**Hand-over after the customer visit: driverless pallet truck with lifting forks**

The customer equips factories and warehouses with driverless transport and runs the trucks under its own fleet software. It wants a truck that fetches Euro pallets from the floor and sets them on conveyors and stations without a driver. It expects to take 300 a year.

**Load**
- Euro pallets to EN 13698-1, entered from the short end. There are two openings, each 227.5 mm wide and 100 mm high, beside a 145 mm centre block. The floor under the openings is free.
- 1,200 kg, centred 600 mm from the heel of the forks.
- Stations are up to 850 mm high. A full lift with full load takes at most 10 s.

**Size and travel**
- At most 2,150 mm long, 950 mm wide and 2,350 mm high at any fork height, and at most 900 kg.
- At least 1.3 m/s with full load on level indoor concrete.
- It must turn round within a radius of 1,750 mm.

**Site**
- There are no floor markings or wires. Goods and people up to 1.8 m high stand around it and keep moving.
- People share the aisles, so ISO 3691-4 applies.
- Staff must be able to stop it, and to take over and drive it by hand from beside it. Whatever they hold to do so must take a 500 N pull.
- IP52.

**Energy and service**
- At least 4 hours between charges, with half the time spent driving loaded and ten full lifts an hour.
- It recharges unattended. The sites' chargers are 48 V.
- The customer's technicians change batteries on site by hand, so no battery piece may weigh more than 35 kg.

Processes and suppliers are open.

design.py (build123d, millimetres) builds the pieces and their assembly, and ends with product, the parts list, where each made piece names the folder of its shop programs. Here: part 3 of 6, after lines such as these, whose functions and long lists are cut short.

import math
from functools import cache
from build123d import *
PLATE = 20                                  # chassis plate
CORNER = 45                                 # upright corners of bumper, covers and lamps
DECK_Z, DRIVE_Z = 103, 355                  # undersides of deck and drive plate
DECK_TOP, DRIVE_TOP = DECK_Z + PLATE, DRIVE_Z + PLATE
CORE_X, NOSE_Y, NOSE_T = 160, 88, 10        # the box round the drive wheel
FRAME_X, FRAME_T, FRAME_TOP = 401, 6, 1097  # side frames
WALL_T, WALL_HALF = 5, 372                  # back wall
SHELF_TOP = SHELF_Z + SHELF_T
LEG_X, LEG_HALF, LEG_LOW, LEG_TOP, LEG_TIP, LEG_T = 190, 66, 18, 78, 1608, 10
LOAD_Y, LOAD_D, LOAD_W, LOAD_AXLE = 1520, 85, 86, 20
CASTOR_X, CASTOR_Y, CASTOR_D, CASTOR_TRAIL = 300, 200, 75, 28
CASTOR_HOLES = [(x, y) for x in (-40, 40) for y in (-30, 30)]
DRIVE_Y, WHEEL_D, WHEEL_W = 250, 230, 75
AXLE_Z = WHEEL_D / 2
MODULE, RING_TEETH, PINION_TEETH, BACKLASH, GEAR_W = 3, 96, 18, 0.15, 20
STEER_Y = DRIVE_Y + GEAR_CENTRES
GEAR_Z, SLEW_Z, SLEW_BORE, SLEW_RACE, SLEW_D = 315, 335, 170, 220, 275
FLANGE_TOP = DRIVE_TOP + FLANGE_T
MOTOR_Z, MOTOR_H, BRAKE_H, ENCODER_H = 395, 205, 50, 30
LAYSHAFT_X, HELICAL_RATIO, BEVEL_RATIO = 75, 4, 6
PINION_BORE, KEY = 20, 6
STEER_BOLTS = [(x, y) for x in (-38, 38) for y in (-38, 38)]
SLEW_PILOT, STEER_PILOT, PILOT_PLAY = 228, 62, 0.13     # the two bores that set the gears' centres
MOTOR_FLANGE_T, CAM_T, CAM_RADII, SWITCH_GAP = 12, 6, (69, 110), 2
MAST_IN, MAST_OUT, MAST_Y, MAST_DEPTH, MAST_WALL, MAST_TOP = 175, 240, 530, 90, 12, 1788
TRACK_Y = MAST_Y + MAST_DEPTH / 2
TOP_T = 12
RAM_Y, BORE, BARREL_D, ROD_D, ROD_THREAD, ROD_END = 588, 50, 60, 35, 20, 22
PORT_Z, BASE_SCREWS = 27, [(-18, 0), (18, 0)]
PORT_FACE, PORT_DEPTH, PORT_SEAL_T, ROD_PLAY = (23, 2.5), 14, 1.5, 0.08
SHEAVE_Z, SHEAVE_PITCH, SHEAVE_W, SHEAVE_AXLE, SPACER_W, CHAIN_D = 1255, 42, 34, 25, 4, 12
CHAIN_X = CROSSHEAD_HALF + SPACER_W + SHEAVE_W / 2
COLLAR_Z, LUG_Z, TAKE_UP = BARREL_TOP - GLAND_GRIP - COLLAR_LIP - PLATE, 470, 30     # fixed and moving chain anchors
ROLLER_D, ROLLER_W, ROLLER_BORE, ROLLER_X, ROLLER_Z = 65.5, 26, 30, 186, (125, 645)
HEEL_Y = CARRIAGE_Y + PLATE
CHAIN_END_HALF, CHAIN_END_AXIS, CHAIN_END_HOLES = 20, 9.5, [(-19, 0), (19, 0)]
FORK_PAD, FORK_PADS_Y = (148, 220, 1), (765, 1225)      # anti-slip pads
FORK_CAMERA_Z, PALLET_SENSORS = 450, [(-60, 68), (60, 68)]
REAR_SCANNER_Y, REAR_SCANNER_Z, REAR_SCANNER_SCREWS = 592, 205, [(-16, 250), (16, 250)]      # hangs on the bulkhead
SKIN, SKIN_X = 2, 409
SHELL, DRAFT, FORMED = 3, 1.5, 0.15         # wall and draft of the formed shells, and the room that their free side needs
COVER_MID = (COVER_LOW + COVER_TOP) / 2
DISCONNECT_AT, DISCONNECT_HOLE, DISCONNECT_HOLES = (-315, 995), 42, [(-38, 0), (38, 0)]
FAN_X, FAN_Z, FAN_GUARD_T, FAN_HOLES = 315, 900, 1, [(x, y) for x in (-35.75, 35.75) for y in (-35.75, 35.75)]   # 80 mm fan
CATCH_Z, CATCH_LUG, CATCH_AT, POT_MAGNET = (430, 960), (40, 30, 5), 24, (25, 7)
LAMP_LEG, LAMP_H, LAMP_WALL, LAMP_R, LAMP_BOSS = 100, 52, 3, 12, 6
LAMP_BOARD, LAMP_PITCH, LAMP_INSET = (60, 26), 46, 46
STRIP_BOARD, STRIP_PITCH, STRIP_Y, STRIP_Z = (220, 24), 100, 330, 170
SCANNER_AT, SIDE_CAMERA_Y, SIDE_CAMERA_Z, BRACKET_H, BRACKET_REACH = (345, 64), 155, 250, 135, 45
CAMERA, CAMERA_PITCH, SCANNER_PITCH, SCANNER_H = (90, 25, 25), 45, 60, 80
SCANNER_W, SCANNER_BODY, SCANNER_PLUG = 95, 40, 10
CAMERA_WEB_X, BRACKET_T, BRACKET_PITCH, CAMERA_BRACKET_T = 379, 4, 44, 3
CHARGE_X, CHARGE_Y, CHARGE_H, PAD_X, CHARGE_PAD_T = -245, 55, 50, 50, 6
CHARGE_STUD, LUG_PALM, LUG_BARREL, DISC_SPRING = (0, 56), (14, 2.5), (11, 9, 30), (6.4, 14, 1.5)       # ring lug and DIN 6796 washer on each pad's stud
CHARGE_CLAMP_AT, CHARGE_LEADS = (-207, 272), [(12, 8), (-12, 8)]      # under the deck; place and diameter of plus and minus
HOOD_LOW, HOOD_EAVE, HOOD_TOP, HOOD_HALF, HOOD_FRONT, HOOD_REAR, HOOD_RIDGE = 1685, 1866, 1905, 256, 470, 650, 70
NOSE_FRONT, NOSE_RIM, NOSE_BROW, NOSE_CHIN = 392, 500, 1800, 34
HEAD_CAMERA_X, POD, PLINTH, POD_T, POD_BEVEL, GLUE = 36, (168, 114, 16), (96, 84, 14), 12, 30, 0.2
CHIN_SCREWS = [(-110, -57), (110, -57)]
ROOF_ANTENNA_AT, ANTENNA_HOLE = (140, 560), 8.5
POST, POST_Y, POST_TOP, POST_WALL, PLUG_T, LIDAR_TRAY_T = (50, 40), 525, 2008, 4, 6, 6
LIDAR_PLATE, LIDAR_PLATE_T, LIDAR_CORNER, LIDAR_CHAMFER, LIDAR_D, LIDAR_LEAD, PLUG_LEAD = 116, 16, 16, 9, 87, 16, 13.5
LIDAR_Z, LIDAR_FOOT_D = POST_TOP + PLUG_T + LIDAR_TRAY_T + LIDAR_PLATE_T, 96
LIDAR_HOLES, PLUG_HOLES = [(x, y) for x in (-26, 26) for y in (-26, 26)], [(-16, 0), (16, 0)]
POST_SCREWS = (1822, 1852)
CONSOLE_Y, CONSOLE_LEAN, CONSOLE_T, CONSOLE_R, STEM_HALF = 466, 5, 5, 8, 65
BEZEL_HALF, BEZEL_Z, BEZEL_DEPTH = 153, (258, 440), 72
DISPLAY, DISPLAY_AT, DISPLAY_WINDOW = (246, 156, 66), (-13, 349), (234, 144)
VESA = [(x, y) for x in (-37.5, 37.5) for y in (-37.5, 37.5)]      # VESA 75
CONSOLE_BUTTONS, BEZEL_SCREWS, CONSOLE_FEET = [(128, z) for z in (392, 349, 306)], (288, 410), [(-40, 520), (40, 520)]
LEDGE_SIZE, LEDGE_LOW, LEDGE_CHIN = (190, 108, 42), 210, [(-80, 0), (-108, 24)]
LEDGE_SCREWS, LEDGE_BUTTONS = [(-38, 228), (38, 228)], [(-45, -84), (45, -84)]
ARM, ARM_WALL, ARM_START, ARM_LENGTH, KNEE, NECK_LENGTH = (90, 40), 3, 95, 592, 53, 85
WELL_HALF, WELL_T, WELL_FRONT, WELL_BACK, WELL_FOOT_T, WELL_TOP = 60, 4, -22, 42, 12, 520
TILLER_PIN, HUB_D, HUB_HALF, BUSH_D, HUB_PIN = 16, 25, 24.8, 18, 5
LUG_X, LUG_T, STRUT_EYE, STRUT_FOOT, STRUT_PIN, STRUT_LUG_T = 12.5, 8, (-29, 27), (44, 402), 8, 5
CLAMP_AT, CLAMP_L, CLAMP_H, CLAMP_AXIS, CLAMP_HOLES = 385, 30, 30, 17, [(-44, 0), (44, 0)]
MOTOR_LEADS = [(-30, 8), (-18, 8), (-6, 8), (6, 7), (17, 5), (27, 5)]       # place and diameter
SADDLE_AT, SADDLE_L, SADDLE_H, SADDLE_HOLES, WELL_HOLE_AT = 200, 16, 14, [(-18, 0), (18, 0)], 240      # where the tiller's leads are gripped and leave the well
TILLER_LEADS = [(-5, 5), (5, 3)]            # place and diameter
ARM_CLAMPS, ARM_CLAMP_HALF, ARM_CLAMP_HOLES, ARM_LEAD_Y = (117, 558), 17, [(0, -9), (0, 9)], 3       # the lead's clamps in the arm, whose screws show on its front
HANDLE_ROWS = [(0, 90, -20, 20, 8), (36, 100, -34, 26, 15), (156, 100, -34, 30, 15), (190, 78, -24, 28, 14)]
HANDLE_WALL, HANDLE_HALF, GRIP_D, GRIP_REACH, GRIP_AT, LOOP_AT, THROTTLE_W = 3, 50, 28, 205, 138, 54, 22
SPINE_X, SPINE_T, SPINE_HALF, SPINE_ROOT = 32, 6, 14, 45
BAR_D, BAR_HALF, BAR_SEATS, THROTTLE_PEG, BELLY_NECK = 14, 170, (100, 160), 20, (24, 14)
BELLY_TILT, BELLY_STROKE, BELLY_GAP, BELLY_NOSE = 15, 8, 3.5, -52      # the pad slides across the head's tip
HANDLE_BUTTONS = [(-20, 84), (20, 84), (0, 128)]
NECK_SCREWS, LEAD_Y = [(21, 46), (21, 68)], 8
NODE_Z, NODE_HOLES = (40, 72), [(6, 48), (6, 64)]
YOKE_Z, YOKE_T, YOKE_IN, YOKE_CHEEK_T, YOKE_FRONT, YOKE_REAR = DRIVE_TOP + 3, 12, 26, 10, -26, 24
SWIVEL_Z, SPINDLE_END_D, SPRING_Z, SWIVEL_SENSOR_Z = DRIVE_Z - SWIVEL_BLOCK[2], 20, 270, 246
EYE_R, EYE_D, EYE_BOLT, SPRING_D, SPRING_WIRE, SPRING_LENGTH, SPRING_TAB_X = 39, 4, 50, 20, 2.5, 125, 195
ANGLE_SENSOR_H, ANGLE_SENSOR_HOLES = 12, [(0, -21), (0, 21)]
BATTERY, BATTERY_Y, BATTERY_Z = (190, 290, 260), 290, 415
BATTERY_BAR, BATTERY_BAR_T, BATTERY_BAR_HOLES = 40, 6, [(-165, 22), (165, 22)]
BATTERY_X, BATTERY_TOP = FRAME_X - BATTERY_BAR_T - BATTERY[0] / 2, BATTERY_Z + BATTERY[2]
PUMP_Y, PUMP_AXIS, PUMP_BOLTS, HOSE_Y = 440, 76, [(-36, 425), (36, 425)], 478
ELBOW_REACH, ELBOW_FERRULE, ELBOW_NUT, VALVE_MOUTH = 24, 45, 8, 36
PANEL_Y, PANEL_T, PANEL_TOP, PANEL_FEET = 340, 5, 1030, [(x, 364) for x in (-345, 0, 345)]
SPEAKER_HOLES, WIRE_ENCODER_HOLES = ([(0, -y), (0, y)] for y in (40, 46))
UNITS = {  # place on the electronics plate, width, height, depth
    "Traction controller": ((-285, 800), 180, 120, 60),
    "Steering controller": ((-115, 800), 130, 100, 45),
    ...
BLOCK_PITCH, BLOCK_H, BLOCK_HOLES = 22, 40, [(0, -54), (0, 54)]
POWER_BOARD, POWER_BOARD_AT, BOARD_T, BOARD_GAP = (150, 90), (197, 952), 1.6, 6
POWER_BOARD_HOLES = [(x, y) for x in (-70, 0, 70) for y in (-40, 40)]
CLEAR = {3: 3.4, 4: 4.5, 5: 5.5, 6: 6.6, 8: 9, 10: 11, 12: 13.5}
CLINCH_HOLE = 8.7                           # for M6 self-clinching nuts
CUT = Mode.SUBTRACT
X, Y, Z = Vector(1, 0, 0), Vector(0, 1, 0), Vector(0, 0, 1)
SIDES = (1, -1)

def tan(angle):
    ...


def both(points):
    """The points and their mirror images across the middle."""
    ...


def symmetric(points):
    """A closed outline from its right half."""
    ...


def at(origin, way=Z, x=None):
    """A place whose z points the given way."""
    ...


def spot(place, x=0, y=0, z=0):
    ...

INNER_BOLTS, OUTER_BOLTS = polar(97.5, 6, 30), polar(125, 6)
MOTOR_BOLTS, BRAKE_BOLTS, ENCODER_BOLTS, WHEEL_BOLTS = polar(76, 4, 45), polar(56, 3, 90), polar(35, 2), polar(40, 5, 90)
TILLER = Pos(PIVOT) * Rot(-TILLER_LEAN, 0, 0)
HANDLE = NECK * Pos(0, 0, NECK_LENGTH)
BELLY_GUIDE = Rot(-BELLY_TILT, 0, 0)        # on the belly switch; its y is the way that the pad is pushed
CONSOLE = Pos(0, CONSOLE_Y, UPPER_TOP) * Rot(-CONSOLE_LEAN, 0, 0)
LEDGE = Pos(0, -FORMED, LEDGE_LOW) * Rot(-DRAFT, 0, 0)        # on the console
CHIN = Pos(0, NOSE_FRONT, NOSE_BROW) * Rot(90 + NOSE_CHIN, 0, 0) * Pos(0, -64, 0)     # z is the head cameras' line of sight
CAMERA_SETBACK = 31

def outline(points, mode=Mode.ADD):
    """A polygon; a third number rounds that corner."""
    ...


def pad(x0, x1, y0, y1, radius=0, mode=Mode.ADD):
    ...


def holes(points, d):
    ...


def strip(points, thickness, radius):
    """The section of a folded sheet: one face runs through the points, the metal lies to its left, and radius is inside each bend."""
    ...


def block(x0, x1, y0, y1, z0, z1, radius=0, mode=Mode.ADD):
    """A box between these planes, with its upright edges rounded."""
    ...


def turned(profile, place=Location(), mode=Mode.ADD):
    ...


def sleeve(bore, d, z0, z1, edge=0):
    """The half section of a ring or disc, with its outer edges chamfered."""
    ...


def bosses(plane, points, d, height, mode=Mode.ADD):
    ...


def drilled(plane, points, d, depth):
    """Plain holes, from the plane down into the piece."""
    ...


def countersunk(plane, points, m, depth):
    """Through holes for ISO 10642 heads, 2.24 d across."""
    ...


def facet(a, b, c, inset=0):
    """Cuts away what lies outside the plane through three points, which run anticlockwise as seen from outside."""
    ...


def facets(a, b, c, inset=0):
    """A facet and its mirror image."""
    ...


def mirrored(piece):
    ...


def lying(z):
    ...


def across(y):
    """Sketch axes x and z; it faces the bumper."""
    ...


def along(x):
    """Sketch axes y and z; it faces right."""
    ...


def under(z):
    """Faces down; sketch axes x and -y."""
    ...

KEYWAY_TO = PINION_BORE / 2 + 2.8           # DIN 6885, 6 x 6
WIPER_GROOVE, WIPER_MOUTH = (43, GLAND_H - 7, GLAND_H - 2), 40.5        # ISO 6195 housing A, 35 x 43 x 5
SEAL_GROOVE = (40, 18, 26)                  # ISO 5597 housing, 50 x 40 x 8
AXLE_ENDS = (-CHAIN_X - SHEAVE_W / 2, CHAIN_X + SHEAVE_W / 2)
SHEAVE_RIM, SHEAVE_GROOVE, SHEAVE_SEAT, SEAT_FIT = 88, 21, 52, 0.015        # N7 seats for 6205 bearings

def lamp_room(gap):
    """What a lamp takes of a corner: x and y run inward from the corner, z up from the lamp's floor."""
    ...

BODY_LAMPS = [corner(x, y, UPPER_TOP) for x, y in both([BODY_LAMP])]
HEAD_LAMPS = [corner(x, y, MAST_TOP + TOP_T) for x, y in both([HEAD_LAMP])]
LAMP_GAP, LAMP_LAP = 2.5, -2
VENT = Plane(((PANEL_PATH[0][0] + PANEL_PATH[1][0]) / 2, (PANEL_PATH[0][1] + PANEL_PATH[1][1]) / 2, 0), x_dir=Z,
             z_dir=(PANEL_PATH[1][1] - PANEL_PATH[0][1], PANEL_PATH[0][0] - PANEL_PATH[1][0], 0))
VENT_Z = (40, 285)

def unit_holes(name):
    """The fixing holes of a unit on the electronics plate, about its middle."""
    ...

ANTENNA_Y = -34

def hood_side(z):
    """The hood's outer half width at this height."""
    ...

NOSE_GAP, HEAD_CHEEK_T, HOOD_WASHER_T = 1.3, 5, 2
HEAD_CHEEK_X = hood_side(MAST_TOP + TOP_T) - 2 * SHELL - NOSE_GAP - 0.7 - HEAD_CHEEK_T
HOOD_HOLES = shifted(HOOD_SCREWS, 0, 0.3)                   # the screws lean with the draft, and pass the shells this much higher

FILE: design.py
@cache
def make_post_plug():
    with BuildPart() as p:
        with BuildSketch():
            RectangleRounded(*POST, 2 * POST_WALL)
            holes([(0, 0)], PLUG_LEAD)
            holes(PLUG_HOLES, 6)
        extrude(amount=PLUG_T)
    return p.part


@cache
def make_lidar_tray():
    with BuildPart() as p:
        with BuildSketch():
            RectangleRounded(LIDAR_PLATE, LIDAR_PLATE, LIDAR_CORNER)
            holes([(0, 0)], LIDAR_LEAD + 1)
            holes(LIDAR_HOLES, CLEAR[4])
            holes(PLUG_HOLES, CLEAR[6])
        extrude(amount=LIDAR_TRAY_T)
    return p.part


@cache
def make_lidar_plate():
    with BuildPart() as p:
        with BuildSketch():
            RectangleRounded(LIDAR_PLATE, LIDAR_PLATE, LIDAR_CORNER)
            holes([(0, 0)], LIDAR_LEAD)
            holes(LIDAR_HOLES, CLEAR[4])
        extrude(amount=LIDAR_PLATE_T)
        chamfer(p.faces().sort_by(Axis.Z)[-1].outer_wire().edges(), LIDAR_CHAMFER)
        countersunk(lying(LIDAR_PLATE_T), PLUG_HOLES, 6, LIDAR_PLATE_T)
    return p.part


@cache
def make_camera_bracket():
    back = Plane(CHIN).offset(-CAMERA_SETBACK)
    top, low = (spot(back.location, 0, y) for y in (36, -46))
    post, t, (x, y) = POST_Y - POST[1] / 2, CAMERA_BRACKET_T, CHIN_SCREWS[1]
    with BuildPart() as p:
        with BuildSketch(along(-18)):
            strip([(top.Y, top.Z), (low.Y, low.Z), (post, low.Z), (post, POST_SCREWS[1] + 10)], t, t)
        extrude(amount=36)
        with BuildSketch(back):
            outline(symmetric([(x - 8, -36), (x - 8, y - 8, 5), (x + 8, y - 8, 5), (x + 8, -20, 8), (52, 0), (52, 36, 5)]))
        extrude(amount=-t)
        drilled(back, CHIN_SCREWS, 4, t)
        drilled(back, both([(HEAD_CAMERA_X, s * CAMERA_PITCH / 2) for s in SIDES]), CLEAR[3], t)
        drilled(across(post - t), [(0, z) for z in POST_SCREWS], CLEAR[4], t)
    return p.part


def gable(inset):
    facets((HOOD_RIDGE, 0, HOOD_TOP), (hood_side(HOOD_EAVE), 0, HOOD_EAVE), (HOOD_RIDGE, 1, HOOD_TOP), inset)


@cache
def hood_body(inset):
    """The hood as a solid, carried past its rim and its open front."""
    low, grow = HOOD_LOW - 30, 30 * tan(DRAFT) - inset
    with BuildPart() as p:
        with BuildSketch(lying(low)):
            pad(-HOOD_HALF - grow, HOOD_HALF + grow, HOOD_FRONT - 86 - grow, HOOD_REAR + grow, CORNER + 5 + grow)
        extrude(amount=HOOD_TOP - inset - low, taper=DRAFT)
        gable(inset)
        ridge = lambda e: e.length > 200 and abs(e.center().X) < 100 and e.geom_type == GeomType.LINE
        fillet([e for e in p.edges().filter_by(Axis.Y) if ridge(e)], 30 - inset)
        fillet([e for e in p.edges() if e.bounding_box().min.Z > HOOD_EAVE - 16 and not ridge(e)], 10 - inset)
    return p.part


ROOF = Pos(HOOD_RIDGE, 0, HOOD_TOP) * Rot(0, math.degrees(math.atan2(HOOD_TOP - HOOD_EAVE, hood_side(HOOD_EAVE) - HOOD_RIDGE)), 0)      # the right slope
ROOF_ANTENNA = ROOF * Pos(ROOF_ANTENNA_AT[0] - HOOD_RIDGE, ROOF_ANTENNA_AT[1], 0)
POST_WINDOW = (-POST[0] / 2 - 2, POST[0] / 2 + 2, POST_Y - POST[1] / 2 - 2, POST_Y + POST[1] / 2 + 2, 6)


@cache
def make_hood():
    with BuildPart() as p:
        add(hood_body(0))
        add(hood_body(SHELL), mode=CUT)
        split(bisect_by=lying(HOOD_LOW))
        split(bisect_by=across(HOOD_FRONT), keep=Keep.BOTTOM)
        for place in HEAD_LAMPS:
            add(place * lamp_room(LAMP_LAP), mode=CUT)
        block(*POST_WINDOW[:4], HOOD_TOP - 5, HOOD_TOP + 1, POST_WINDOW[4], CUT)
        drilled(Plane(ROOF_ANTENNA), [(0, 0)], ANTENNA_HOLE, SHELL)
        drilled(along(HOOD_HALF), HOOD_HOLES, CLEAR[5], 2 * HOOD_HALF)
    return p.part


@cache
def nose_core():
    """The facets of the head's nose, set in by its edge radius; its rim fits inside the hood."""
    r, lap, fall = 8, SHELL + NOSE_GAP, 100 * tan(DRAFT)
    rim = symmetric([(HOOD_HALF, HOOD_LOW - 1), (hood_side(HOOD_EAVE), HOOD_EAVE), (HOOD_RIDGE, HOOD_TOP)])
    with BuildPart() as p:
        block(-300, 300, NOSE_FRONT + r, NOSE_RIM + 30, 1600, 2000)
        for a, b in zip(rim, rim[1:] + rim[:1]):
            lean = Vector(a[1] - b[1], 0, b[0] - a[0]).normalized() * fall
            facet((a[0], NOSE_RIM, a[1]), (b[0], NOSE_RIM, b[1]), (a[0] + lean.X, NOSE_RIM - 100, a[1] + lean.Z), r + lap)
        facets((130, NOSE_FRONT, 0), (250, 432, 0), (130, NOSE_FRONT, 100), r)
        facet((0, NOSE_FRONT, 1860), (100, NOSE_FRONT, 1860), (0, 450, 1900), r)
        split(bisect_by=Plane(CHIN).offset(-r), keep=Keep.BOTTOM)
    return p.part


@cache
def nose_body(inset):
    with BuildPart() as p:
        add(nose_core())
        offset(amount=8 - inset)
    return p.part


CAMERA_SLOTS = [(s * HEAD_CAMERA_X - 11, s * HEAD_CAMERA_X + 11, -43, 43, 10) for s in SIDES]


@cache
def make_head_nose():
    with BuildPart() as p:
        add(nose_body(0))
        add(nose_body(SHELL), mode=CUT)
        split(bisect_by=across(NOSE_RIM))
        with BuildSketch(Plane(CHIN)):
            for slot in CAMERA_SLOTS:
                pad(*slot)
        extrude(amount=-SHELL, mode=CUT)
        drilled(Plane(CHIN), CHIN_SCREWS, CLEAR[4], SHELL)
        drilled(along(HOOD_HALF), HOOD_HOLES, CLEAR[5], 2 * HOOD_HALF)
    return p.part


def bevelled_pad(size, windows):
    with BuildPart() as p:
        with BuildSketch():
            RectangleRounded(*size)
        extrude(amount=POD_T, taper=POD_BEVEL)
        with BuildSketch():
            for opening in windows:
                pad(*opening)
        extrude(amount=POD_T, mode=CUT)
    return p.part


@cache
def make_camera_pod():
    return bevelled_pad(POD, CAMERA_SLOTS)


PLINTH_WINDOW = (-POST[0] / 2 - 1, POST[0] / 2 + 1, -POST[1] / 2 - 1, POST[1] / 2 + 1, 6)


@cache
def make_post_plinth():
    return bevelled_pad(PLINTH, [PLINTH_WINDOW])


# ======== Circuit boards

STRIP_HOLES = [(k * STRIP_PITCH, 0) for k in (-1, 0, 1)]
LAMP_BOARD_HOLES = both([(LAMP_PITCH / 2, 0)])


def bare_board(size, points):
    with BuildPart() as p:
        with BuildSketch():
            Rectangle(*size)
            holes(points, 3.2)
        extrude(amount=BOARD_T)
    return p.part


@cache
def make_power_board():
    return bare_board(POWER_BOARD, POWER_BOARD_HOLES)


@cache
def make_lamp_board():
    return bare_board(LAMP_BOARD, LAMP_BOARD_HOLES)


@cache
def make_strip_board():
    return bare_board(STRIP_BOARD, STRIP_HOLES)


# ======== Standard parts

SCREW_HEAD = {"ISO4762": {3: 5.5, 4: 7, 5: 8.5, 6: 10, 8: 13, 10: 16, 12: 18}, "ISO7380": {4: 7.6, 5: 9.5, 6: 10.5, 8: 14}}


def hexagon(flats, z0, z1, mode=Mode.ADD):
    with BuildSketch(lying(z0), mode=Mode.PRIVATE) as section:
        RegularPolygon(flats / 2, 6, major_radius=False)
    extrude(section.sketch, z1 - z0, mode=mode)


@cache
def make_screw(kind, m, length):
    r = m / 2
    shank = [(0, -length), (r - 0.5, -length), (r, 0.5 - length)]
    with BuildPart() as p:
        if kind == "ISO4762":
            head = SCREW_HEAD[kind][m] / 2
            turned(shank + [(r, 0), (head, 0), (head, 0.9 * m), (head - 0.1 * m, m), (0, m)])
            hexagon(0.8 * m, 0.45 * m, m, CUT)
        elif kind == "ISO7380":
            head = SCREW_HEAD[kind][m] / 2
            turned(shank + [(r, 0), (head, 0), (head, 0.08 * m), (0.7 * head, 0.4 * m), (0.42 * head, 0.55 * m), (0, 0.55 * m)])
            hexagon(0.6 * m, 0.1 * m, m, CUT)
        elif kind == "ISO10642":
            turned(shank + [(r, -0.62 * m), (1.12 * m, 0), (0, 0)])
            hexagon(0.62 * m, -0.4 * m, 0, CUT)
        elif kind == "TAPPING":
            turned([(0, -length), (0.4, -length), (r, 0.8 * m - length), (r, 0), (4, 0), (4, 2), (2.6, 3.5), (0, 3.5)])
        else:
            turned(shank + [(r, 0), (0, 0)])
            if kind == "ISO4026":
                hexagon(0.5 * m, -0.6 * m, 0, CUT)
    return p.part


@cache
def make_nut(m, flats, height):
    with BuildPart() as p:
        hexagon(flats, 0, height)
        drilled(lying(height), [(0, 0)], m, height)
    return p.part


@cache
def make_clinch_nut():
    with BuildPart() as p:
        turned([(3, -0.9), (CLINCH_HOLE / 2, -0.9), (CLINCH_HOLE / 2, 0), (5.5, 0), (5.5, 4), (3, 4)])
    return p.part


@cache
def make_standoff():
    length = CAMERA_SETBACK - SHELL
    with BuildPart() as p:
        turned(sleeve(0, 4, -6, 0))
        hexagon(7, 0, length)
        drilled(lying(length), [(0, 0)], 4, 10)
    return p.part


@cache
def make_ring(bore, d, width, edge=0):
    """Dowels, spacers and bearing rings."""
    with BuildPart() as p:
        turned(sleeve(bore, d, 0, width, edge))
    return p.part


@cache
def make_rod_wiper():
    """It snaps into the gland; its scraping lip stands proud, and is drawn free."""
    r, (groove, low, high) = ROD_D / 2, WIPER_GROOVE
    top = high - low - 0.1
    with BuildPart() as p:
        turned([(r + 0.6, 0), (groove / 2, 0), (groove / 2, top), (WIPER_MOUTH / 2 - 0.2, top), (WIPER_MOUTH / 2 - 0.2, top + 2), (r + 0.6, top + 4.5), (r - 0.3, top + 4.5), (r + 0.6, top)])
    return p.part


U_RING_H = 7.3


@cache
def make_piston_seal():
    """A U-ring whose lips face the oil; they are drawn free, 18% wider than the groove is deep."""
    inner, outer = SEAL_GROOVE[0] / 2, BORE / 2
    with BuildPart() as p:
        turned([(inner - 0.45, 0), (inner + 1.2, 0), ((inner + outer) / 2, 3.5), (outer - 1.2, 0), (outer + 0.45, 0), (outer - 0.1, 4), (outer - 0.1, U_RING_H), (inner, U_RING_H), (inner, 4)])
    return p.part


@cache
def make_grommet(hole, wall):
    r = hole / 2
    with BuildPart() as p:
        turned([(r - 3, -3), (r + 2, -3, 1.5), (r + 2, 0), (r, 0), (r, wall), (r + 2, wall), (r + 2, wall + 3, 1.5), (r - 3, wall + 3)])
    return p.part


@cache
def make_cable_bush():
    """Its shoulder is trapped between the post's plug and the lidar."""
    top = LIDAR_Z - POST_TOP
    with BuildPart() as p:
        turned([(4, 0), (6.5, 0), (6.5, PLUG_T), (LIDAR_LEAD / 2, PLUG_T), (LIDAR_LEAD / 2, top), (4, top)])
    return p.part


def clamp_block(half, length, height, axis, leads, points, m):
    """A clamp whose halves the screws draw shut on the leads, which run along y."""
    with BuildPart() as p:
        block(-half, half, -length / 2, length / 2, 0, height, 2)
        for x, d in leads:
            drilled(across(-length / 2), [(x, axis)], d, length)
        drilled(lying(height), points, CLEAR[m], height)
    return p.part


@cache
def make_cable_clamp():
    return clamp_block(52, CLAMP_L, CLAMP_H, CLAMP_AXIS, MOTOR_LEADS, CLAMP_HOLES, 6)


@cache
def make_charge_clamp():
    return clamp_block(22, CLAMP_L, CLAMP_H, CLAMP_AXIS, CHARGE_LEADS, [(0, 0)], 6)


@cache
def make_saddle_clamp():
    return clamp_block(24, SADDLE_L, SADDLE_H, SADDLE_H / 2, TILLER_LEADS, SADDLE_HOLES, 4)


@cache
def make_cable_lug():
    """Its lead leaves along x."""
    (width, palm), (d, start, end) = LUG_PALM, LUG_BARREL
    with BuildPart() as p:
        block(-width / 2, start + width / 2, -width / 2, width / 2, 0, palm, 6)
        turned(sleeve(0, d, start, end, 1), at((0, 0, d / 2 + 0.5), X))
        drilled(lying(palm), [(0, 0)], DISC_SPRING[0], palm)
    return p.part

@cache
def make_fork_pad():
    width, length, thickness = FORK_PAD
    with BuildPart() as p:
        block(-width / 2, width / 2, 0, length, 0, thickness, 4)
    return p.part


@cache
def make_chain_end():
    """An energy chain's end bracket, which grips the leads."""
    half = CHAIN_END_HALF
    with BuildPart() as p:
        block(-25, 25, -half, half, 0, 3, 4)
        block(-13, 13, -half, half, 0, 2 * CHAIN_END_AXIS)
        block(-9, 9, -half, half, CHAIN_END_AXIS - 5, CHAIN_END_AXIS + 5, mode=CUT)
        drilled(lying(3), CHAIN_END_HOLES, CLEAR[5], 3)
    return p.part


@cache
def make_eye_bolt():
    with BuildPart() as p:
        turned(sleeve(0, 8, -EYE_BOLT, EYE_D, 0.5))
        for s in SIDES:
            block(s * 2, s * 4, -4, 4, -6, EYE_D, mode=CUT)
        drilled(along(2), [(0, 0)], EYE_D, 4)
    return p.part


@cache
def make_battery_pad():
    """Drawn free; the pack squeezes it by a fifth."""
    with BuildPart() as p:
        block(0, 5, -100, 100, 15, 55)
    return p.part


@cache
def make_pot_magnet():
    d, height = POT_MAGNET
    with BuildPart() as p:
        turned([(0, -8), (2.5, -8), (2.5, 0), (d / 2, 0, 1.5), (d / 2, height), (0, height)])
    return p.part


@cache
def make_pin_clip(groove, d, thickness):
    with BuildPart() as p:
        turned(sleeve(groove, d, 0, thickness))
        block(0, d, -0.44 * groove, 0.44 * groove, 0, thickness, mode=CUT)
    return p.part


@cache
def make_clevis_pin(grip):
    r, z = STRUT_PIN / 2 - 0.03, grip + 0.3
    with BuildPart() as p:
        turned([(0, -2.5), (5.5, -2.5), (6, -2), (6, 0), (r, 0), (r, z), (3, z), (3, z + 0.75), (r, z + 0.75), (r, z + 2.2), (r - 0.5, z + 2.7), (0, z + 2.7)])
    return p.part


@cache
def make_bush():
    with BuildPart() as p:
        turned([(TILLER_PIN / 2 + 0.02, -YOKE_CHEEK_T), (BUSH_D / 2 + 0.02, -YOKE_CHEEK_T), (BUSH_D / 2 + 0.02, 0), (12, 0), (12, 1), (TILLER_PIN / 2 + 0.02, 1)])
    return p.part


# ======== Bought units: drive

def race(radius, low, high, play):
    """The outline of a raceway with a vee at half height, from its foot to its top."""
    middle = (low + high) / 2
    return [(radius + play, low), (radius + play, middle - 5), (radius - 4 + play, middle), (radius + play, middle + 5), (radius + play, high)]


@cache
def make_slewing_inner():
    with BuildPart() as p:
        turned([(SLEW_BORE / 2, 0), (SLEW_RACE / 2, 0), *race(SLEW_RACE / 2, 4, 36, 0), (SLEW_BORE / 2, 36)])
        drilled(lying(36), INNER_BOLTS, CLEAR[10], 36)
        drilled(lying(36), INNER_BOLTS, 17, 10.5)
    return p.part


@cache
def make_slewing_outer():
    pilot = (SLEW_PILOT - PILOT_PLAY) / 2
    with BuildPart() as p:
        turned([*race(SLEW_RACE / 2, 4, 36, 0.05), (SLEW_RACE / 2 + 0.05, 44), (pilot - 0.5, 44), (pilot, 43.5), (pilot, 40), (SLEW_D / 2, 40), (SLEW_D / 2, 4)])
        drilled(lying(40), OUTER_BOLTS, 10, 26)
    return p.part


WHEEL_AXIS = at((0, 0, AXLE_Z), X)
LAYSHAFT = [(0, 165), (8.3, 165), (11.8, 186), (12, 186), (12, 262), (59.6, 262), (59.6, 286), (12, 286), (12, 296), (0, 296)]
INPUT_SHAFT = [(0, 252), (12.5, 252), (12.5, 262), (15, 262), (15, 286), (17.5, 286), (17.5, 330), (10, 330), (10, 293), (0, 293)]
OUTPUT_HUB = [(0, -2), (22.5, -2), (22.5, 10), (55, 10), (55, 23), (22.5, 23), (22.5, 52), (71, 52), (71, 62.8), (50, 66.3), (50, 61), (22.5, 61), (22.5, 96), (0, 96)]


@cache
def make_gearbox_case():
    with BuildPart() as p:
        turned([(0, 300), (SLEW_RACE / 2, 300), (SLEW_RACE / 2, GEAR_Z), (SLEW_BORE / 2 - 0.05, GEAR_Z), (SLEW_BORE / 2 - 0.05, MOTOR_Z), (55, MOTOR_Z), (55, 322), (0, 322)])
        bosses(lying(244), [(LAYSHAFT_X, 0)], 136, 56)
        bosses(lying(244), [(0, 0)], 80, 56)
        block(46, 100, -32, 32, AXLE_Z, 250, 12)
        turned([(0, 24), (40, 24), (40, 44), (76, 44), (82, 50), (82, 92), (74, 100), (0, 100)], WHEEL_AXIS)
        turned([(0, 24), (22.55, 24), (22.55, 51.9), (74, 51.9), (74, 89), (22.55, 89), (22.55, 96.1), (0, 96.1)], WHEEL_AXIS, CUT)
        turned([(0, 170), (12.05, 170), (12.05, 261.9), (62, 261.9), (62, 286.1), (12.05, 286.1), (12.05, 296.1), (0, 296.1)], Pos(LAYSHAFT_X, 0, 0), CUT)
        turned([(0, 251.9), (12.55, 251.9), (12.55, 261.9), (17.55, 261.9), (17.55, 330), (0, 330)], mode=CUT)
        drilled(lying(GEAR_Z), INNER_BOLTS, 10, 20)
        drilled(lying(MOTOR_Z), MOTOR_BOLTS, 8, 20)
    return p.part


@cache
def make_gearbox_input():
    with BuildPart() as p:
        turned(INPUT_SHAFT)
        block(0, KEYWAY_TO, -KEY / 2, KEY / 2, 298, 330, mode=CUT)
    return p.part


@cache
def make_gearbox_layshaft():
    with BuildPart() as p:
        turned(LAYSHAFT)
    return p.part


@cache
def make_gearbox_hub():
    with BuildPart() as p:
        turned(OUTPUT_HUB)
        drilled(lying(23), WHEEL_BOLTS, 10, 13)
    return p.part


@cache
def make_wheel_centre():
    w = WHEEL_W / 2
    with BuildPart() as p:
        turned([(22.55, -2), (83, -2, 6), (83, -w), (95, -w), (95, w), (85, w), (85, 10, 6), (22.55, 10)])
        drilled(lying(10), WHEEL_BOLTS, CLEAR[10], 12)
    return p.part


@cache
def make_drive_tyre():
    w = WHEEL_W / 2
    with BuildPart() as p:
        turned([(95, -w), (WHEEL_D / 2, -w, 6), (WHEEL_D / 2, w, 6), (95, w)])
    return p.part


TERMINAL_Y, TERMINAL_TOP = -84, 190


@cache
def make_traction_stator():
    with BuildPart() as p:
        turned([(12.55, -4), (54.95, -4), (54.95, 0), (84, 0), (84, MOTOR_FLANGE_T), (68, MOTOR_FLANGE_T), (68, MOTOR_H), (12.55, MOTOR_H),
                (12.55, 178.1), (40.5, 178.1), (40.5, 26.9), (12.55, 26.9)])
        for z in range(30, 112, 12):
            turned(sleeve(124, 140, z, z + 6), mode=CUT)
        block(-38, 38, -104, -55, 120, TERMINAL_TOP, 8)        # terminal box
        drilled(lying(MOTOR_FLANGE_T), MOTOR_BOLTS, CLEAR[8], MOTOR_FLANGE_T)
        drilled(lying(MOTOR_H), BRAKE_BOLTS, 6, 16)
    return p.part


@cache
def make_traction_rotor():
    top = MOTOR_H + BRAKE_H
    with BuildPart() as p:
        turned([(0, -100), (10, -100), (10, -65), (12.5, -65), (12.5, 27), (40, 27), (40, 178), (12.5, 178), (12.5, MOTOR_H + 4), (10, MOTOR_H + 4),
                (10, top - 5), (6, top - 5), (6, top + 20), (0, top + 20)])
        for z0, z1 in ((-95, -68), (MOTOR_H + 6, MOTOR_H + 20)):
            block(0, KEYWAY_TO - 0.3, -KEY / 2, KEY / 2, z0, z1)
    return p.part


@cache
def make_brake():
    with BuildPart() as p:
        turned([(20, 0), (64, 0), (64, BRAKE_H - 2), (62, BRAKE_H), (16, BRAKE_H), (16, 24), (22, 24), (22, 14.2), (48, 14.2), (48, 3.8), (20, 3.8)])
        drilled(lying(BRAKE_H), BRAKE_BOLTS, CLEAR[6], BRAKE_H)
        drilled(lying(BRAKE_H), ENCODER_BOLTS, 4, 12)
    return p.part


@cache
def make_brake_disc():
    with BuildPart() as p:
        turned([(10, 4), (46, 4), (46, 14), (18, 14), (18, 22), (10, 22)])
        block(0, KEYWAY_TO, -KEY / 2, KEY / 2, 4, 22, mode=CUT)
    return p.part


@cache
def make_motor_encoder():
    with BuildPart() as p:
        block(-42, 42, -10, 10, 0, 2, 8)
        turned(sleeve(0, 58, 0, ENCODER_H, 1))
        drilled(lying(22), [(0, 0)], 12.1, 22)
        drilled(lying(2), ENCODER_BOLTS, CLEAR[4], 2)
    return p.part


PINION_Z, STEER_MOTOR_H = GEAR_Z - 2, 226
SHAFT_END = PINION_Z - FLANGE_TOP


@cache
def make_steering_motor():
    pilot = (STEER_PILOT - PILOT_PLAY) / 2
    with BuildPart() as p:
        block(-47, 47, -47, 47, 0, 12, 6)
        turned([(0, -50), (pilot - 1, -50), (pilot, -49), (pilot, 0), (40, 0), (40, 86), (38, 88), (38, 92), (41, 94), (41, 198),
                (30, 200), (30, STEER_MOTOR_H - 2), (28, STEER_MOTOR_H), (0, STEER_MOTOR_H)])
        turned([(0, -50), (12.55, -50), (12.55, 19.9), (25, 19.9), (25, 32.1), (0, 32.1)], mode=CUT)
        drilled(lying(12), STEER_BOLTS, CLEAR[8], 12)
    return p.part


@cache
def make_steering_shaft():
    shoulder = SHAFT_END + GEAR_W + 4
    with BuildPart() as p:
        turned([(0, SHAFT_END + 0.3), (9.99, SHAFT_END + 0.3), (9.99, shoulder), (12.5, shoulder), (12.5, 20), (24, 20), (24, 32), (0, 32)])
        block(0, KEYWAY_TO - 0.3, -KEY / 2 + 0.01, KEY / 2 - 0.01, SHAFT_END + 2, shoulder - 2)
        drilled(under(SHAFT_END), [(0, 0)], 8, 22)
    return p.part


CASTOR_AXLE = (0, CASTOR_TRAIL, CASTOR_D / 2 - DECK_Z)


@cache
def make_castor_plate():
    with BuildPart() as p:
        block(-52, 52, -42, 42, -6, 0, 8)
        turned([(0, -24), (15, -24), (15, -20.1), (10, -20.1), (10, -14), (36, -14), (36, -6), (0, -6)])
        drilled(lying(0), CASTOR_HOLES, CLEAR[10], 6)
    return p.part


@cache
def make_castor_fork():
    _, y, z = CASTOR_AXLE
    with BuildPart() as p:
        turned(sleeve(0, 72, -26, -14.05, 1))
        with BuildSketch(along(-8)):
            outline([(-32, -26), (-32, -62, 8), (y + 18, z - 18, 14), (y + 18, z + 12, 8), (30, -26)])
            holes([(y, z)], 15.1)
        extrude(amount=16)
        bosses(lying(-56), [(0, -24)], 24, 30)      # elastomer spring
        turned([(0, -24.1), (15.1, -24.1), (15.1, -20.05), (10.05, -20.05), (10.05, -14), (0, -14)], mode=CUT)
    return p.part


@cache
def make_castor_wheels():
    r = CASTOR_D / 2
    side = [(7.5, 8.1), (14, 8.1), (14, 10), (r, 10, 3), (r, 32, 3), (24, 32), (22, 28), (0, 28)]
    with BuildPart() as p:
        turned([(x, -z, *rest) for x, z, *rest in reversed(side)] + side)
    return p.part


@cache
def make_load_roller():
    w, seat = LOAD_W / 2, (47 - SEAT_FIT) / 2       # N7 seats for 6204 bearings
    with BuildPart() as p:
        turned([(seat, -w), (LOAD_D / 2, -w, 4), (LOAD_D / 2, w, 4), (seat, w), (seat, w - 14), (20, w - 14), (20, 14 - w), (seat, 14 - w)])
    return p.part


# ======== Bought units: lift and tiller

@cache
def make_guide_roller_inner():
    with BuildPart() as p:
        turned([(ROLLER_BORE / 2, 0), *race(22, 0, ROLLER_W, 0), (ROLLER_BORE / 2, ROLLER_W)])
    return p.part


@cache
def make_guide_roller():
    with BuildPart() as p:
        turned([*race(22, 0.5, ROLLER_W - 0.5, 0.05), (ROLLER_D / 2, ROLLER_W - 0.5, 1.5), (ROLLER_D / 2, 0.5, 1.5)])
    return p.part


ANCHOR_H, ANCHOR_THREAD = 48, TAKE_UP + PLATE + 18


@cache
def make_chain_anchor():
    with BuildPart() as p:
        turned(sleeve(0, 12, -ANCHOR_THREAD, 0))
        block(-9, 9, -9, 9, 0, ANCHOR_H, 2)
        for x in (-5, 2):
            block(x, x + 3, -9, 9, 26, ANCHOR_H, mode=CUT)
        bosses(along(-10.5), [(0, ANCHOR_H - 9)], 5, 21)
    return p.part


@cache
def make_burst_valve():
    with BuildPart() as p:
        turned([(3, -12), (7, -12), (7, 0), (8, 0), (8, VALVE_MOUTH), (3, VALVE_MOUTH)])
        hexagon(19, 0, 20)
        drilled(lying(VALVE_MOUTH), [(0, 0)], 6, VALVE_MOUTH + 12)
    return p.part


@cache
def make_hose_elbow():
    """The hose's crimped end, on the burst valve's mouth (ISO 8434-1, M16 x 1.5). Its swivel nut and cone are drawn as one with it"""
    ferrule = at((0, 0, ELBOW_REACH), Y)
    with BuildPart() as p:
        hexagon(19, -ELBOW_NUT, ELBOW_NUT)
        bosses(lying(ELBOW_NUT), [(0, 0)], 16, ELBOW_REACH)
        turned([(0, 0), (6, 0), (6, 12), (9, 12), (9, ELBOW_FERRULE), (0, ELBOW_FERRULE)], ferrule)
        drilled(under(-ELBOW_NUT), [(0, 0)], 16, ELBOW_NUT)
        drilled(under(0), [(0, 0)], 6, ELBOW_REACH + 4)
        bosses(Plane(ferrule), [(0, 0)], 5.5, ELBOW_FERRULE, CUT)
    return p.part


@cache
def make_breather():
    with BuildPart() as p:
        turned([(1, -5), (2.5, -5), (2.5, 0), (3.5, 0), (3, 9), (0, 9), (0, 3), (1, 3)])
        hexagon(8, 0, 3)
    return p.part


MANIFOLD, MANIFOLD_H, PUMP_STUDS = 55, 140, [(200, 0), (232, 0)]
PUMP_LINE = at((0, 0, PUMP_AXIS), X)


@cache
def make_pump_manifold():
    with BuildPart() as p:
        block(-MANIFOLD, MANIFOLD, -MANIFOLD, MANIFOLD, 0, MANIFOLD_H, 4)
        block(-45, -7, -20, 20, MANIFOLD_H, MANIFOLD_H + 55, 6)         # lowering valve's coil
        bosses(lying(MANIFOLD_H), [(28, 0)], 22, 55)                    # pressure sensor
        bosses(lying(MANIFOLD_H), [(10, 36)], 20, 22)                   # relief valve
        bosses(lying(MANIFOLD_H), [(10, -36)], 20, 12)                  # flow regulator, in line with the lowering valve
        bosses(under(0), [(0, PUMP_Y - HOSE_Y)], 19, 20)                # pressure port
        drilled(under(0), [(x, PUMP_Y - y) for x, y in PUMP_BOLTS], 10, 22)
    return p.part


@cache
def make_pump_motor():
    with BuildPart() as p:
        turned([(0, MANIFOLD), (55, MANIFOLD), (62, MANIFOLD + 10), (62, 250), (52, 265), (0, 265)], PUMP_LINE)
        bosses(lying(PUMP_AXIS + 55), PUMP_STUDS, 14, 25)
    return p.part


@cache
def make_oil_tank():
    with BuildPart() as p:
        turned([(50, -MANIFOLD), (55, -MANIFOLD), (70, -MANIFOLD - 18), (70, -330, 20), (0, -330), (0, -327), (67, -327, 17), (67, -MANIFOLD - 19)], PUMP_LINE)
        bosses(lying(PUMP_AXIS + 67.5), [(-130, 0)], 34, 28)            # filler and breather
    return p.part


STRUT_TOP = spot(TILLER, 0, *STRUT_EYE)
STRUT_LOW = Vector(0, *STRUT_FOOT)
STRUT = at(STRUT_LOW, STRUT_TOP - STRUT_LOW)
STRUT_LENGTH, STRUT_STROKE, STRUT_SPARE = (STRUT_TOP - STRUT_LOW).length, 60, 2      # the spare stroke keeps it pressing when the tiller is parked


STRUT_MOUTH = STRUT_LENGTH - 102            # the rod points down, so that the oil lies on its seal and damps the end of the stroke


def strut_eye(z, width):
    bosses(along(-width / 2), [(0, z)], 15, width)
    drilled(along(width / 2), [(0, z)], STRUT_PIN + 0.1, width)


@cache
def make_strut_tube():
    low, top, room = STRUT_MOUTH, STRUT_LENGTH, STRUT_MOUTH + 14 + STRUT_STROKE
    with BuildPart() as p:
        turned([(5.05, low), (11, low), (11, top - 14), (5, top - 11), (5, top - 5), (0, top - 5), (0, room), (8.55, room), (8.55, low + 6), (5.05, low + 6)])
        strut_eye(top, 2 * LUG_X - 1)
    return p.part


@cache
def make_strut_rod():
    piston = STRUT_MOUTH + 6 + STRUT_SPARE
    with BuildPart() as p:
        turned([(0, 5), (4, 5), (5, 9), (5, piston), (8.5, piston), (8.5, piston + 8), (0, piston + 8)])
        strut_eye(0, 10)
    return p.part


@cache
def make_angle_sensor():
    with BuildPart() as p:
        block(-6, 6, -27, 27, 0, 3, 5)
        turned(sleeve(0, 30, 0, ANGLE_SENSOR_H, 1))
        drilled(under(0), [(0, 0)], SPINDLE_END_D + 2, 5)
        drilled(lying(3), ANGLE_SENSOR_HOLES, CLEAR[4], 3)
    return p.part


@cache
def make_sensor_magnet():
    with BuildPart() as p:
        turned([(0, -10), (2.5, -10), (3, -9.5), (3, 0), (0, 0)])
        hexagon(10, 0, 4)
    return p.part


NODE_X = SPINE_X - SPINE_T / 2


@cache
def make_tiller_node():
    with BuildPart() as p:
        block(2 - NODE_X, NODE_X, -2, 15, *NODE_Z, 2)
        drilled(along(NODE_X), NODE_HOLES, 4, 10)
    return p.part


@cache
def make_strain_relief():
    """Grips the tiller's lead inside the neck."""
    wall, ((x, low), (_, high)) = ARM[1] / 2 - ARM_WALL, NECK_SCREWS
    with BuildPart() as p:
        block(-8, x + 7, -wall, wall - 2, low - 7, high + 7, 2)
        drilled(lying(high + 7), [(0, LEAD_Y)], 5, high - low + 14)
        drilled(across(-wall), NECK_SCREWS, 4, 10)
    return p.part


@cache
def make_arm_clamp():
    """Grips the tiller's lead inside the arm; it is drawn in on the lead, between the lugs."""
    wall = ARM[1] / 2 - ARM_WALL
    with BuildPart() as p:
        block(-10, 10, -wall, ARM_LEAD_Y + 7, -ARM_CLAMP_HALF, ARM_CLAMP_HALF, 2)
        drilled(lying(ARM_CLAMP_HALF), [(0, ARM_LEAD_Y)], 5, 2 * ARM_CLAMP_HALF)
        drilled(across(-wall), ARM_CLAMP_HOLES, 4, 10)
    return p.part


@cache
def make_buffer():
    height = WELL_BACK - ARM[1] / 2
    with BuildPart() as p:
        turned([(0, -10), (3, -10), (3, 0), (12.5, 0), (11, height, 3), (0, height)])
    return p.part


@cache
def make_right_throttle():
    """A wing on the grip bar, between the housing and the grip: its square boss is trapped in the one, its spigot in the other."""
    peg = THROTTLE_PEG / 2
    with BuildPart() as p:
        with BuildSketch(along(HANDLE_HALF + 0.1)):
            Circle(22)
            outline([(-10, -14), (-36, -24, 4), (-33, 8, 4), (0, 20), (30, 22, 4), (34, 6, 4)])
        extrude(amount=THROTTLE_W - 0.2)
        block(HANDLE_HALF - peg, HANDLE_HALF + 1, -peg, peg, -peg, peg)
        bosses(along(HANDLE_HALF + 1), [(0, 0)], GRIP_D - 2 * HANDLE_WALL - 0.3, THROTTLE_W + 8)
        bosses(along(0), [(0, 0)], BAR_D + 0.4, BAR_HALF, CUT)
    return p.part


@cache
def make_left_throttle():
    return mirrored(make_right_throttle())


def belly_rail(play, behind):
    """The tee on which the belly pad slides, or the room for it in the pad."""
    with BuildPart(mode=Mode.PRIVATE) as rail:
        block(-16 - play, 16 + play, -16 - behind, 16, -12, 12)
        block(-22 - play, 22 + play, -16 - behind, 16, 12 - play, 17 + play)
    return BELLY_GUIDE * rail.part


@cache
def make_belly_switch():
    """Its neck is trapped in the head's tip. It holds the return spring, and two contacts that open after 3 of the pad's stroke."""
    x, y = (v / 2 for v in BELLY_NECK)
    with BuildPart() as p:
        add(belly_rail(0, 0))
        split(bisect_by=lying(0.1))
        block(-x, x, -y, y, -HANDLE_WALL - 0.3, 0.1)
        block(-x - 4, x + 4, -y - 4, y + 4, -HANDLE_WALL - 8, -HANDLE_WALL - 0.3)
    return p.part


@cache
def make_belly_pad():
    """With the tiller 60 to 85 degrees down it slides within 13 degrees of level, and its nose leads all else on the head by more than its stroke."""
    with BuildPart() as p:
        with BuildSketch(along(-32)):
            outline([(BELLY_NOSE, BELLY_GAP, 4), (BELLY_NOSE + 1, 23, 12), (4, 31, 20), (31, 19, 8), (29, BELLY_GAP)])
        extrude(amount=64)
        add(belly_rail(0.1, BELLY_STROKE), mode=CUT)
    return p.part


# ======== Bought units: sensors and electrics

BATTERY_POLES, POLE_H = [(0, -118), (0, -82), (0, -45)], 8      # plus, minus and management: keyed sockets, sunk in shrouds


@cache
def make_battery():
    w, l, h = (v / 2 for v in BATTERY)
    with BuildPart() as p:
        block(-w, w, -l, l, 0, 2 * h, 10)
        chamfer(p.faces().sort_by(Axis.Z)[0].edges(), 3)
        bosses(lying(2 * h), BATTERY_POLES, 22, 2 * POLE_H)
        drilled(lying(2 * h + 2 * POLE_H), BATTERY_POLES, 11, POLE_H)
        for s in SIDES:
            block(s * w, s * (w - 14), -55, 55, 2 * h - 60, 2 * h - 30, mode=CUT)      # hand holds
    return p.part


SOCKETS = {  # in a row, rows
    "Traction controller": (5, 2), "Steering controller": (3, 2), "Main contactor": (3, 1), "Charge contactor": (3, 1), "Pump contactor": (3, 1), "Fuse box": (5, 2),
    "Converter": (4, 2), "Computer": (7, 2), "Safety controller": (10, 3), "Ethernet switch": (2, 2)}
SOCKET_H, SOCKET_ROW = 8, 26


def socket_places(name):
    """Where the leads meet a unit's face."""
    (_, width, height, _), (count, rows) = UNITS[name], SOCKETS[name]
    step = min((width - 44) // (count - 1), 40)
    return [((k - (count - 1) / 2) * step, 14 - height / 2 + row * SOCKET_ROW) for row in range(rows) for k in range(count)]


@cache
def make_unit(name):
    """A controller, contactor or converter: a base with fixing ears, a case, cooling ribs on the larger ones, and its sockets."""
    _, width, height, depth = UNITS[name]
    w, h, face = width / 2, height / 2, depth - SOCKET_H
    with BuildPart() as p:
        block(-w, w, -h, h, 0, 3, 4)
        block(14 - w, w - 14, -h, h, 3, face, 5)
        if width > 120:
            for k in range(int(width - 44) // 12 + 1):
                block(22 - w + 12 * k - 1.5, 22 - w + 12 * k + 1.5, socket_places(name)[-1][1] + 14, h - 4, face, depth)
        bosses(lying(face), socket_places(name), 14, SOCKET_H)
        drilled(lying(3), unit_holes(name), CLEAR[4], 3)
    return p.part


def block_terminals(rows):
    return [((row - (rows - 1) / 2) * BLOCK_PITCH, (k - 1.5) * BLOCK_PITCH) for row in range(rows) for k in range(4)]


@cache
def make_distribution_block(rows):
    """A copper bar in a touch-proof case, with one screw terminal for each lead."""
    w, top = rows * BLOCK_PITCH / 2 + 2, BLOCK_H - SOCKET_H
    with BuildPart() as p:
        block(-10, 10, -60, 60, 0, 3, 4)
        block(-w, w, -2 * BLOCK_PITCH - 3, 2 * BLOCK_PITCH + 3, 0, top, 3)
        bosses(lying(top), block_terminals(rows), 14, SOCKET_H)
        drilled(lying(3), BLOCK_HOLES, CLEAR[4], 3)
    return p.part


@cache
def make_fan():
    with BuildPart() as p:
        block(-40, 40, -40, 40, 0, 25, 4)
        turned(sleeve(32, 76, 0, 25), mode=CUT)
        for k in range(7):
            with Locations(Rot(0, 0, k * 360 / 7) * Pos(27, 0, 12) * Rot(40, 0, 0)):
                Box(24, 18, 1.5)
        drilled(lying(25), FAN_HOLES, CLEAR[4], 25)
    return p.part


@cache
def make_fan_guard():
    with BuildPart() as p:
        with BuildSketch():
            RectangleRounded(80, 80, 4)
            for radius in range(37, 10, -7):
                Circle(radius, mode=CUT)
                Circle(radius - 5.4)
            for angle in (45, 135):
                Rectangle(80, 2, rotation=angle)
            holes(FAN_HOLES, CLEAR[4])
        extrude(amount=FAN_GUARD_T)
    return p.part


@cache
def make_speaker():
    with BuildPart() as p:
        block(-10, 10, -47, 47, 0, 3, 8)
        turned([(0, 0), (32, 0), (32, 34), (28, 34), (8, 22), (0, 25)])
        drilled(lying(3), SPEAKER_HOLES, CLEAR[4], 3)
    return p.part


DISCONNECT_STUDS, DISCONNECT_H = [(-14, 0), (14, 0)], 62


@cache
def make_disconnect():
    """Its body is inside the back wall; the handle, with a hole for a padlock, stands out of the left rear panel."""
    with BuildPart() as p:
        block(-46, 46, -30, 30, 0, 4, 8)
        turned([(0, -12), (19, -12), (20, -11), (20, 0), (28, 0), (28, 48, 3), (0, 48)])
        bosses(lying(48), DISCONNECT_STUDS, 14, DISCONNECT_H - 48)
        block(-6, 6, -18, 18, -30, -12, 4)
        drilled(along(6), [(8, -22)], 7, 12)
        drilled(lying(4), DISCONNECT_HOLES, CLEAR[5], 4)
    return p.part


WIRE_OUT = RAM_Y - MAST_Y


@cache
def make_wire_encoder():
    with BuildPart() as p:
        block(-22, 22, -54, 54, 0, 4, 5)
        block(-22, 22, -30, 30, 4, 68, 4)
        bosses(across(38), [(0, WIRE_OUT)], 10, 8)
        drilled(lying(4), WIRE_ENCODER_HOLES, CLEAR[5], 4)
    return p.part


SWITCH_LENGTH = 70


@cache
def make_threaded_sensor():
    with BuildPart() as p:
        turned([(0, -SWITCH_LENGTH), (4, -SWITCH_LENGTH), (4, 6 - SWITCH_LENGTH), (6, 6 - SWITCH_LENGTH), (6, -0.5), (5.5, 0), (0, 0)])
    return p.part


@cache
def make_camera():
    length, height, depth = CAMERA
    with BuildPart() as p:
        block(-length / 2, length / 2, -height / 2, height / 2, 0, depth, 10)
        drilled(lying(depth), [(-30, 0), (-12, 0), (18, 0), (32, 0)], 10, 1.5)
        drilled(under(0), both([(CAMERA_PITCH / 2, 0)]), 3, 8)
    return p.part


@cache
def make_scanner():
    w = SCANNER_W / 2
    with BuildPart() as p:
        block(-w, w, -w, w, 0, SCANNER_BODY, 32)
        bosses(along(w), [(0, SCANNER_BODY / 2)], 14, SCANNER_PLUG)
        drilled(under(0), both([(SCANNER_PITCH / 2, 0)]), 5, 12)
    return p.part


@cache
def make_scanner_optics():
    with BuildPart() as p:
        turned([(0, SCANNER_BODY), (32, SCANNER_BODY), (42, SCANNER_H - 7), (43, SCANNER_H - 7), (43, SCANNER_H, 2), (0, SCANNER_H)])
    return p.part


def finned_drum(z0, z1, foot_d, slots):
    r = LIDAR_D / 2
    turned([(0, z0), (foot_d / 2 - 1, z0), (foot_d / 2, z0 + 1), (r, z1 - 1), (r - 1, z1), (0, z1)])
    with BuildSketch(lying(slots), mode=Mode.PRIVATE) as gaps:
        with PolarLocations(r + 1.5, 24, 7.5):
            Rectangle(10, 5)
    extrude(gaps.sketch, z1 - slots, mode=CUT)


@cache
def make_lidar_base():
    with BuildPart() as p:
        finned_drum(0, 24, LIDAR_FOOT_D, 4)
        turned([(0, 36), (8, 36), (8, 56), (6, 56), (6, 70, 2), (0, 70)], at((0, 0, 13), Y))       # service socket with its cap
        drilled(under(0), LIDAR_HOLES, 4, 12)
    return p.part


@cache
def make_lidar_window():
    with BuildPart() as p:
        turned(sleeve(0, LIDAR_D - 8, 24, 54))
    return p.part


@cache
def make_lidar_top():
    with BuildPart() as p:
        finned_drum(54, 74, LIDAR_D, 59)
    return p.part


@cache
def make_display():
    w, h, depth = DISPLAY
    with BuildPart() as p:
        block(-w / 2, w / 2, -h / 2, h / 2, 0, depth, 6)
        drilled(under(0), VESA, 4, 10)
    return p.part


@cache
def make_display_glass():
    w, h, depth = DISPLAY
    with BuildPart() as p:
        block(2 - w / 2, w / 2 - 2, 2 - h / 2, h / 2 - 2, depth, BEZEL_DEPTH - SHELL - 0.4, 5)
    return p.part


BUTTON_BACK = 26


@cache
def make_button():
    with BuildPart() as p:
        turned([(0, -BUTTON_BACK), (6.5, -BUTTON_BACK), (6.5, -14), (8, -14), (8, 0), (11, 0), (11, 3), (9, 4), (9, 7, 1.5), (0, 7)])
    return p.part


STOP_BACK = 55


@cache
def make_stop_button():
    with BuildPart() as p:
        turned([(0, -STOP_BACK), (10, -STOP_BACK), (10, -16), (11, -16), (11, 0), (22, 0), (22, 8), (16, 18), (0, 18)])
    return p.part


@cache
def make_stop_knob():
    with BuildPart() as p:
        turned([(0, 18), (11, 18), (11, 24), (19, 27), (19, 42, 4), (0, 44)])
    return p.part


@cache
def make_antenna():
    with BuildPart() as p:
        turned([(0, -10), (4, -10), (4, 0), (18, 0), (18, 10), (16, 72, 8), (0, 72)])
    return p.part


@cache
def make_roof_antenna():
    with BuildPart() as p:
        turned([(0, -10), (4, -10), (4, 0), (38, 0), (36, 20, 4), (0, 20)])
    return p.part


# ======== Places

STEERING = Pos(0, DRIVE_Y, 0)
WHEEL = STEERING * WHEEL_AXIS
MOTOR = Pos(0, DRIVE_Y, MOTOR_Z)
STEER_MOTOR = Pos(0, STEER_Y, FLANGE_TOP)
CASTORS = [Pos(s * CASTOR_X, CASTOR_Y, DECK_Z) for s in SIDES]
LOAD_AXES = [at((s * LEG_X, LOAD_Y, LOAD_D / 2), X) for s in SIDES]
LEG_BARS = [s * LEG_X + t * (LEG_HALF - PLATE / 2) for s in SIDES for t in SIDES]
ROLLER_AXES = [at((s * ROLLER_X, TRACK_Y, z), s * X) for s in SIDES for z in ROLLER_Z]
SHEAVE_LINE = at((0, RAM_Y, SHEAVE_Z), X)
SHEAVES = [CHAIN_X, -CHAIN_X]
SHEAVE_BEARINGS = [x + dx for x in SHEAVES for dx in (-SHEAVE_W / 2, SPACER_W / 2)]
SHEAVE_SPACERS = [x + dx - SPACER_W / 2 for x in SHEAVES for dx in (-math.copysign((SHEAVE_W + SPACER_W) / 2, x), 0)]
AXLE_WASHERS = [at((x, RAM_Y, SHEAVE_Z), s * X) for x, s in zip(AXLE_ENDS, (-1, 1))]
ANCHORS = [Pos(s * CHAIN_X, RAM_Y + dy, z + PLATE + TAKE_UP) for dy, z in ((-SHEAVE_PITCH, COLLAR_Z), (SHEAVE_PITCH, LUG_Z)) for s in SIDES]
BRACKET_Z = DRIVE_Z - BRACKET_H
BRACKETS = [Pos(s * x, y, BRACKET_Z) * Rot(0, 0, 90 - s * 90) for x, y in ((SCANNER_AT[0] + BRACKET_REACH, SCANNER_AT[1]), (CAMERA_WEB_X, SIDE_CAMERA_Y)) for s in SIDES]
# A scanner is blind for 85 degrees round its plug, which points into the truck.
SCANNERS = [*(at((s * SCANNER_AT[0], SCANNER_AT[1], BRACKET_Z), -Z, (Y - X * s).normalized()) for s in SIDES), at((0, REAR_SCANNER_Y, REAR_SCANNER_Z), -Z, -Y)]
CAMERAS = ([at((s * CAMERA_WEB_X, SIDE_CAMERA_Y, SIDE_CAMERA_Z), s * X) for s in SIDES] + [at((0, HEEL_Y, FORK_CAMERA_Z), Y)]
           + [CHIN * Pos(s * HEAD_CAMERA_X, 0, -CAMERA_SETBACK) * Rot(0, 0, -90) for s in SIDES])
CHARGE = Pos(CHARGE_X, CHARGE_Y, DECK_Z - CHARGE_H)
CHARGE_PADS = [CHARGE * Pos(s * PAD_X, 0, -CHARGE_PAD_T) for s in SIDES]
CHARGE_LUGS = [place * Pos(*CHARGE_STUD, CHARGE_PAD_T) * Rot(0, 0, turn) for place, turn in zip(CHARGE_PADS, (90, 0))]      # minus keeps out of the castor's sweep
CHARGE_CLAMP = at((*CHARGE_CLAMP_AT, DECK_Z), -Z)
STRIPS = [at((s * (CORE_X + PLATE + BOARD_GAP), STRIP_Y, STRIP_Z), s * X) for s in SIDES]
LAMP_BOARDS = [place * Pos(LAMP_INSET, LAMP_INSET, LAMP_BOSS) * Rot(0, 0, -45) for place in BODY_LAMPS + HEAD_LAMPS]
BATTERIES = [Pos(s * BATTERY_X, BATTERY_Y, BATTERY_Z) for s in SIDES]
TRAYS = [place * Rot(0, 0, 90 - s * 90) for place, s in zip(BATTERIES, SIDES)]
BATTERY_BARS = [at((s * FRAME_X, BATTERY_Y, BATTERY_TOP + BATTERY_BAR_T), -Z, -s * X) for s in SIDES]
PUMP = Pos(0, PUMP_Y, SHELF_TOP)
PANEL = across(PANEL_Y).location
POWER = PANEL * Pos(*POWER_BOARD_AT, BOARD_GAP)
FANS = [across(MAST_Y - WALL_T).location * Pos(s * FAN_X, FAN_Z) for s in SIDES]
FLIPS = [Location(), Rot(0, 180, 0)]        # right, and turned over for the left
VENT_MATS = [Pos(0, 0, COVER_MID) * flip * VENT.location * Pos(z, 0, -SKIN) for flip in FLIPS for z in (VENT_Z[0] - 10, -VENT_Z[1] - 10)]
DISPLAY_PLACE = CONSOLE * across(0).location * Pos(DISPLAY_AT)
BUTTONS = ([CONSOLE * across(-BEZEL_DEPTH).location * Pos(p) for p in CONSOLE_BUTTONS] + [CONSOLE * LEDGE * Pos(*p, LEDGE_SIZE[2]) for p in LEDGE_BUTTONS]
           + [HANDLE * across(HANDLE_ROWS[1][2]).location * Pos(p) for p in HANDLE_BUTTONS])

ANTENNA = CONSOLE * Pos(0, CONSOLE_T, BEZEL_Z[1]) * Rot(DRAFT, 0, 0) * Pos(0, ANTENNA_Y - CONSOLE_T, 0)
HEAD_CHEEKS = [Pos(s * HEAD_CHEEK_X, 0, MAST_TOP + TOP_T) * Rot(0, -s * DRAFT, 0) * Pos(s * HEAD_CHEEK_T / 2, 0, 0) for s in SIDES]
HOOD_SCREW_OUT = hood_side(MAST_TOP + TOP_T) - HEAD_CHEEK_X - HEAD_CHEEK_T / 2
PORT = at((0, RAM_Y - BARREL_D / 2 + PORT_FACE[1], DRIVE_TOP + PORT_Z), -Y)
BURST_VALVE = PORT * Pos(0, 0, PORT_SEAL_T)
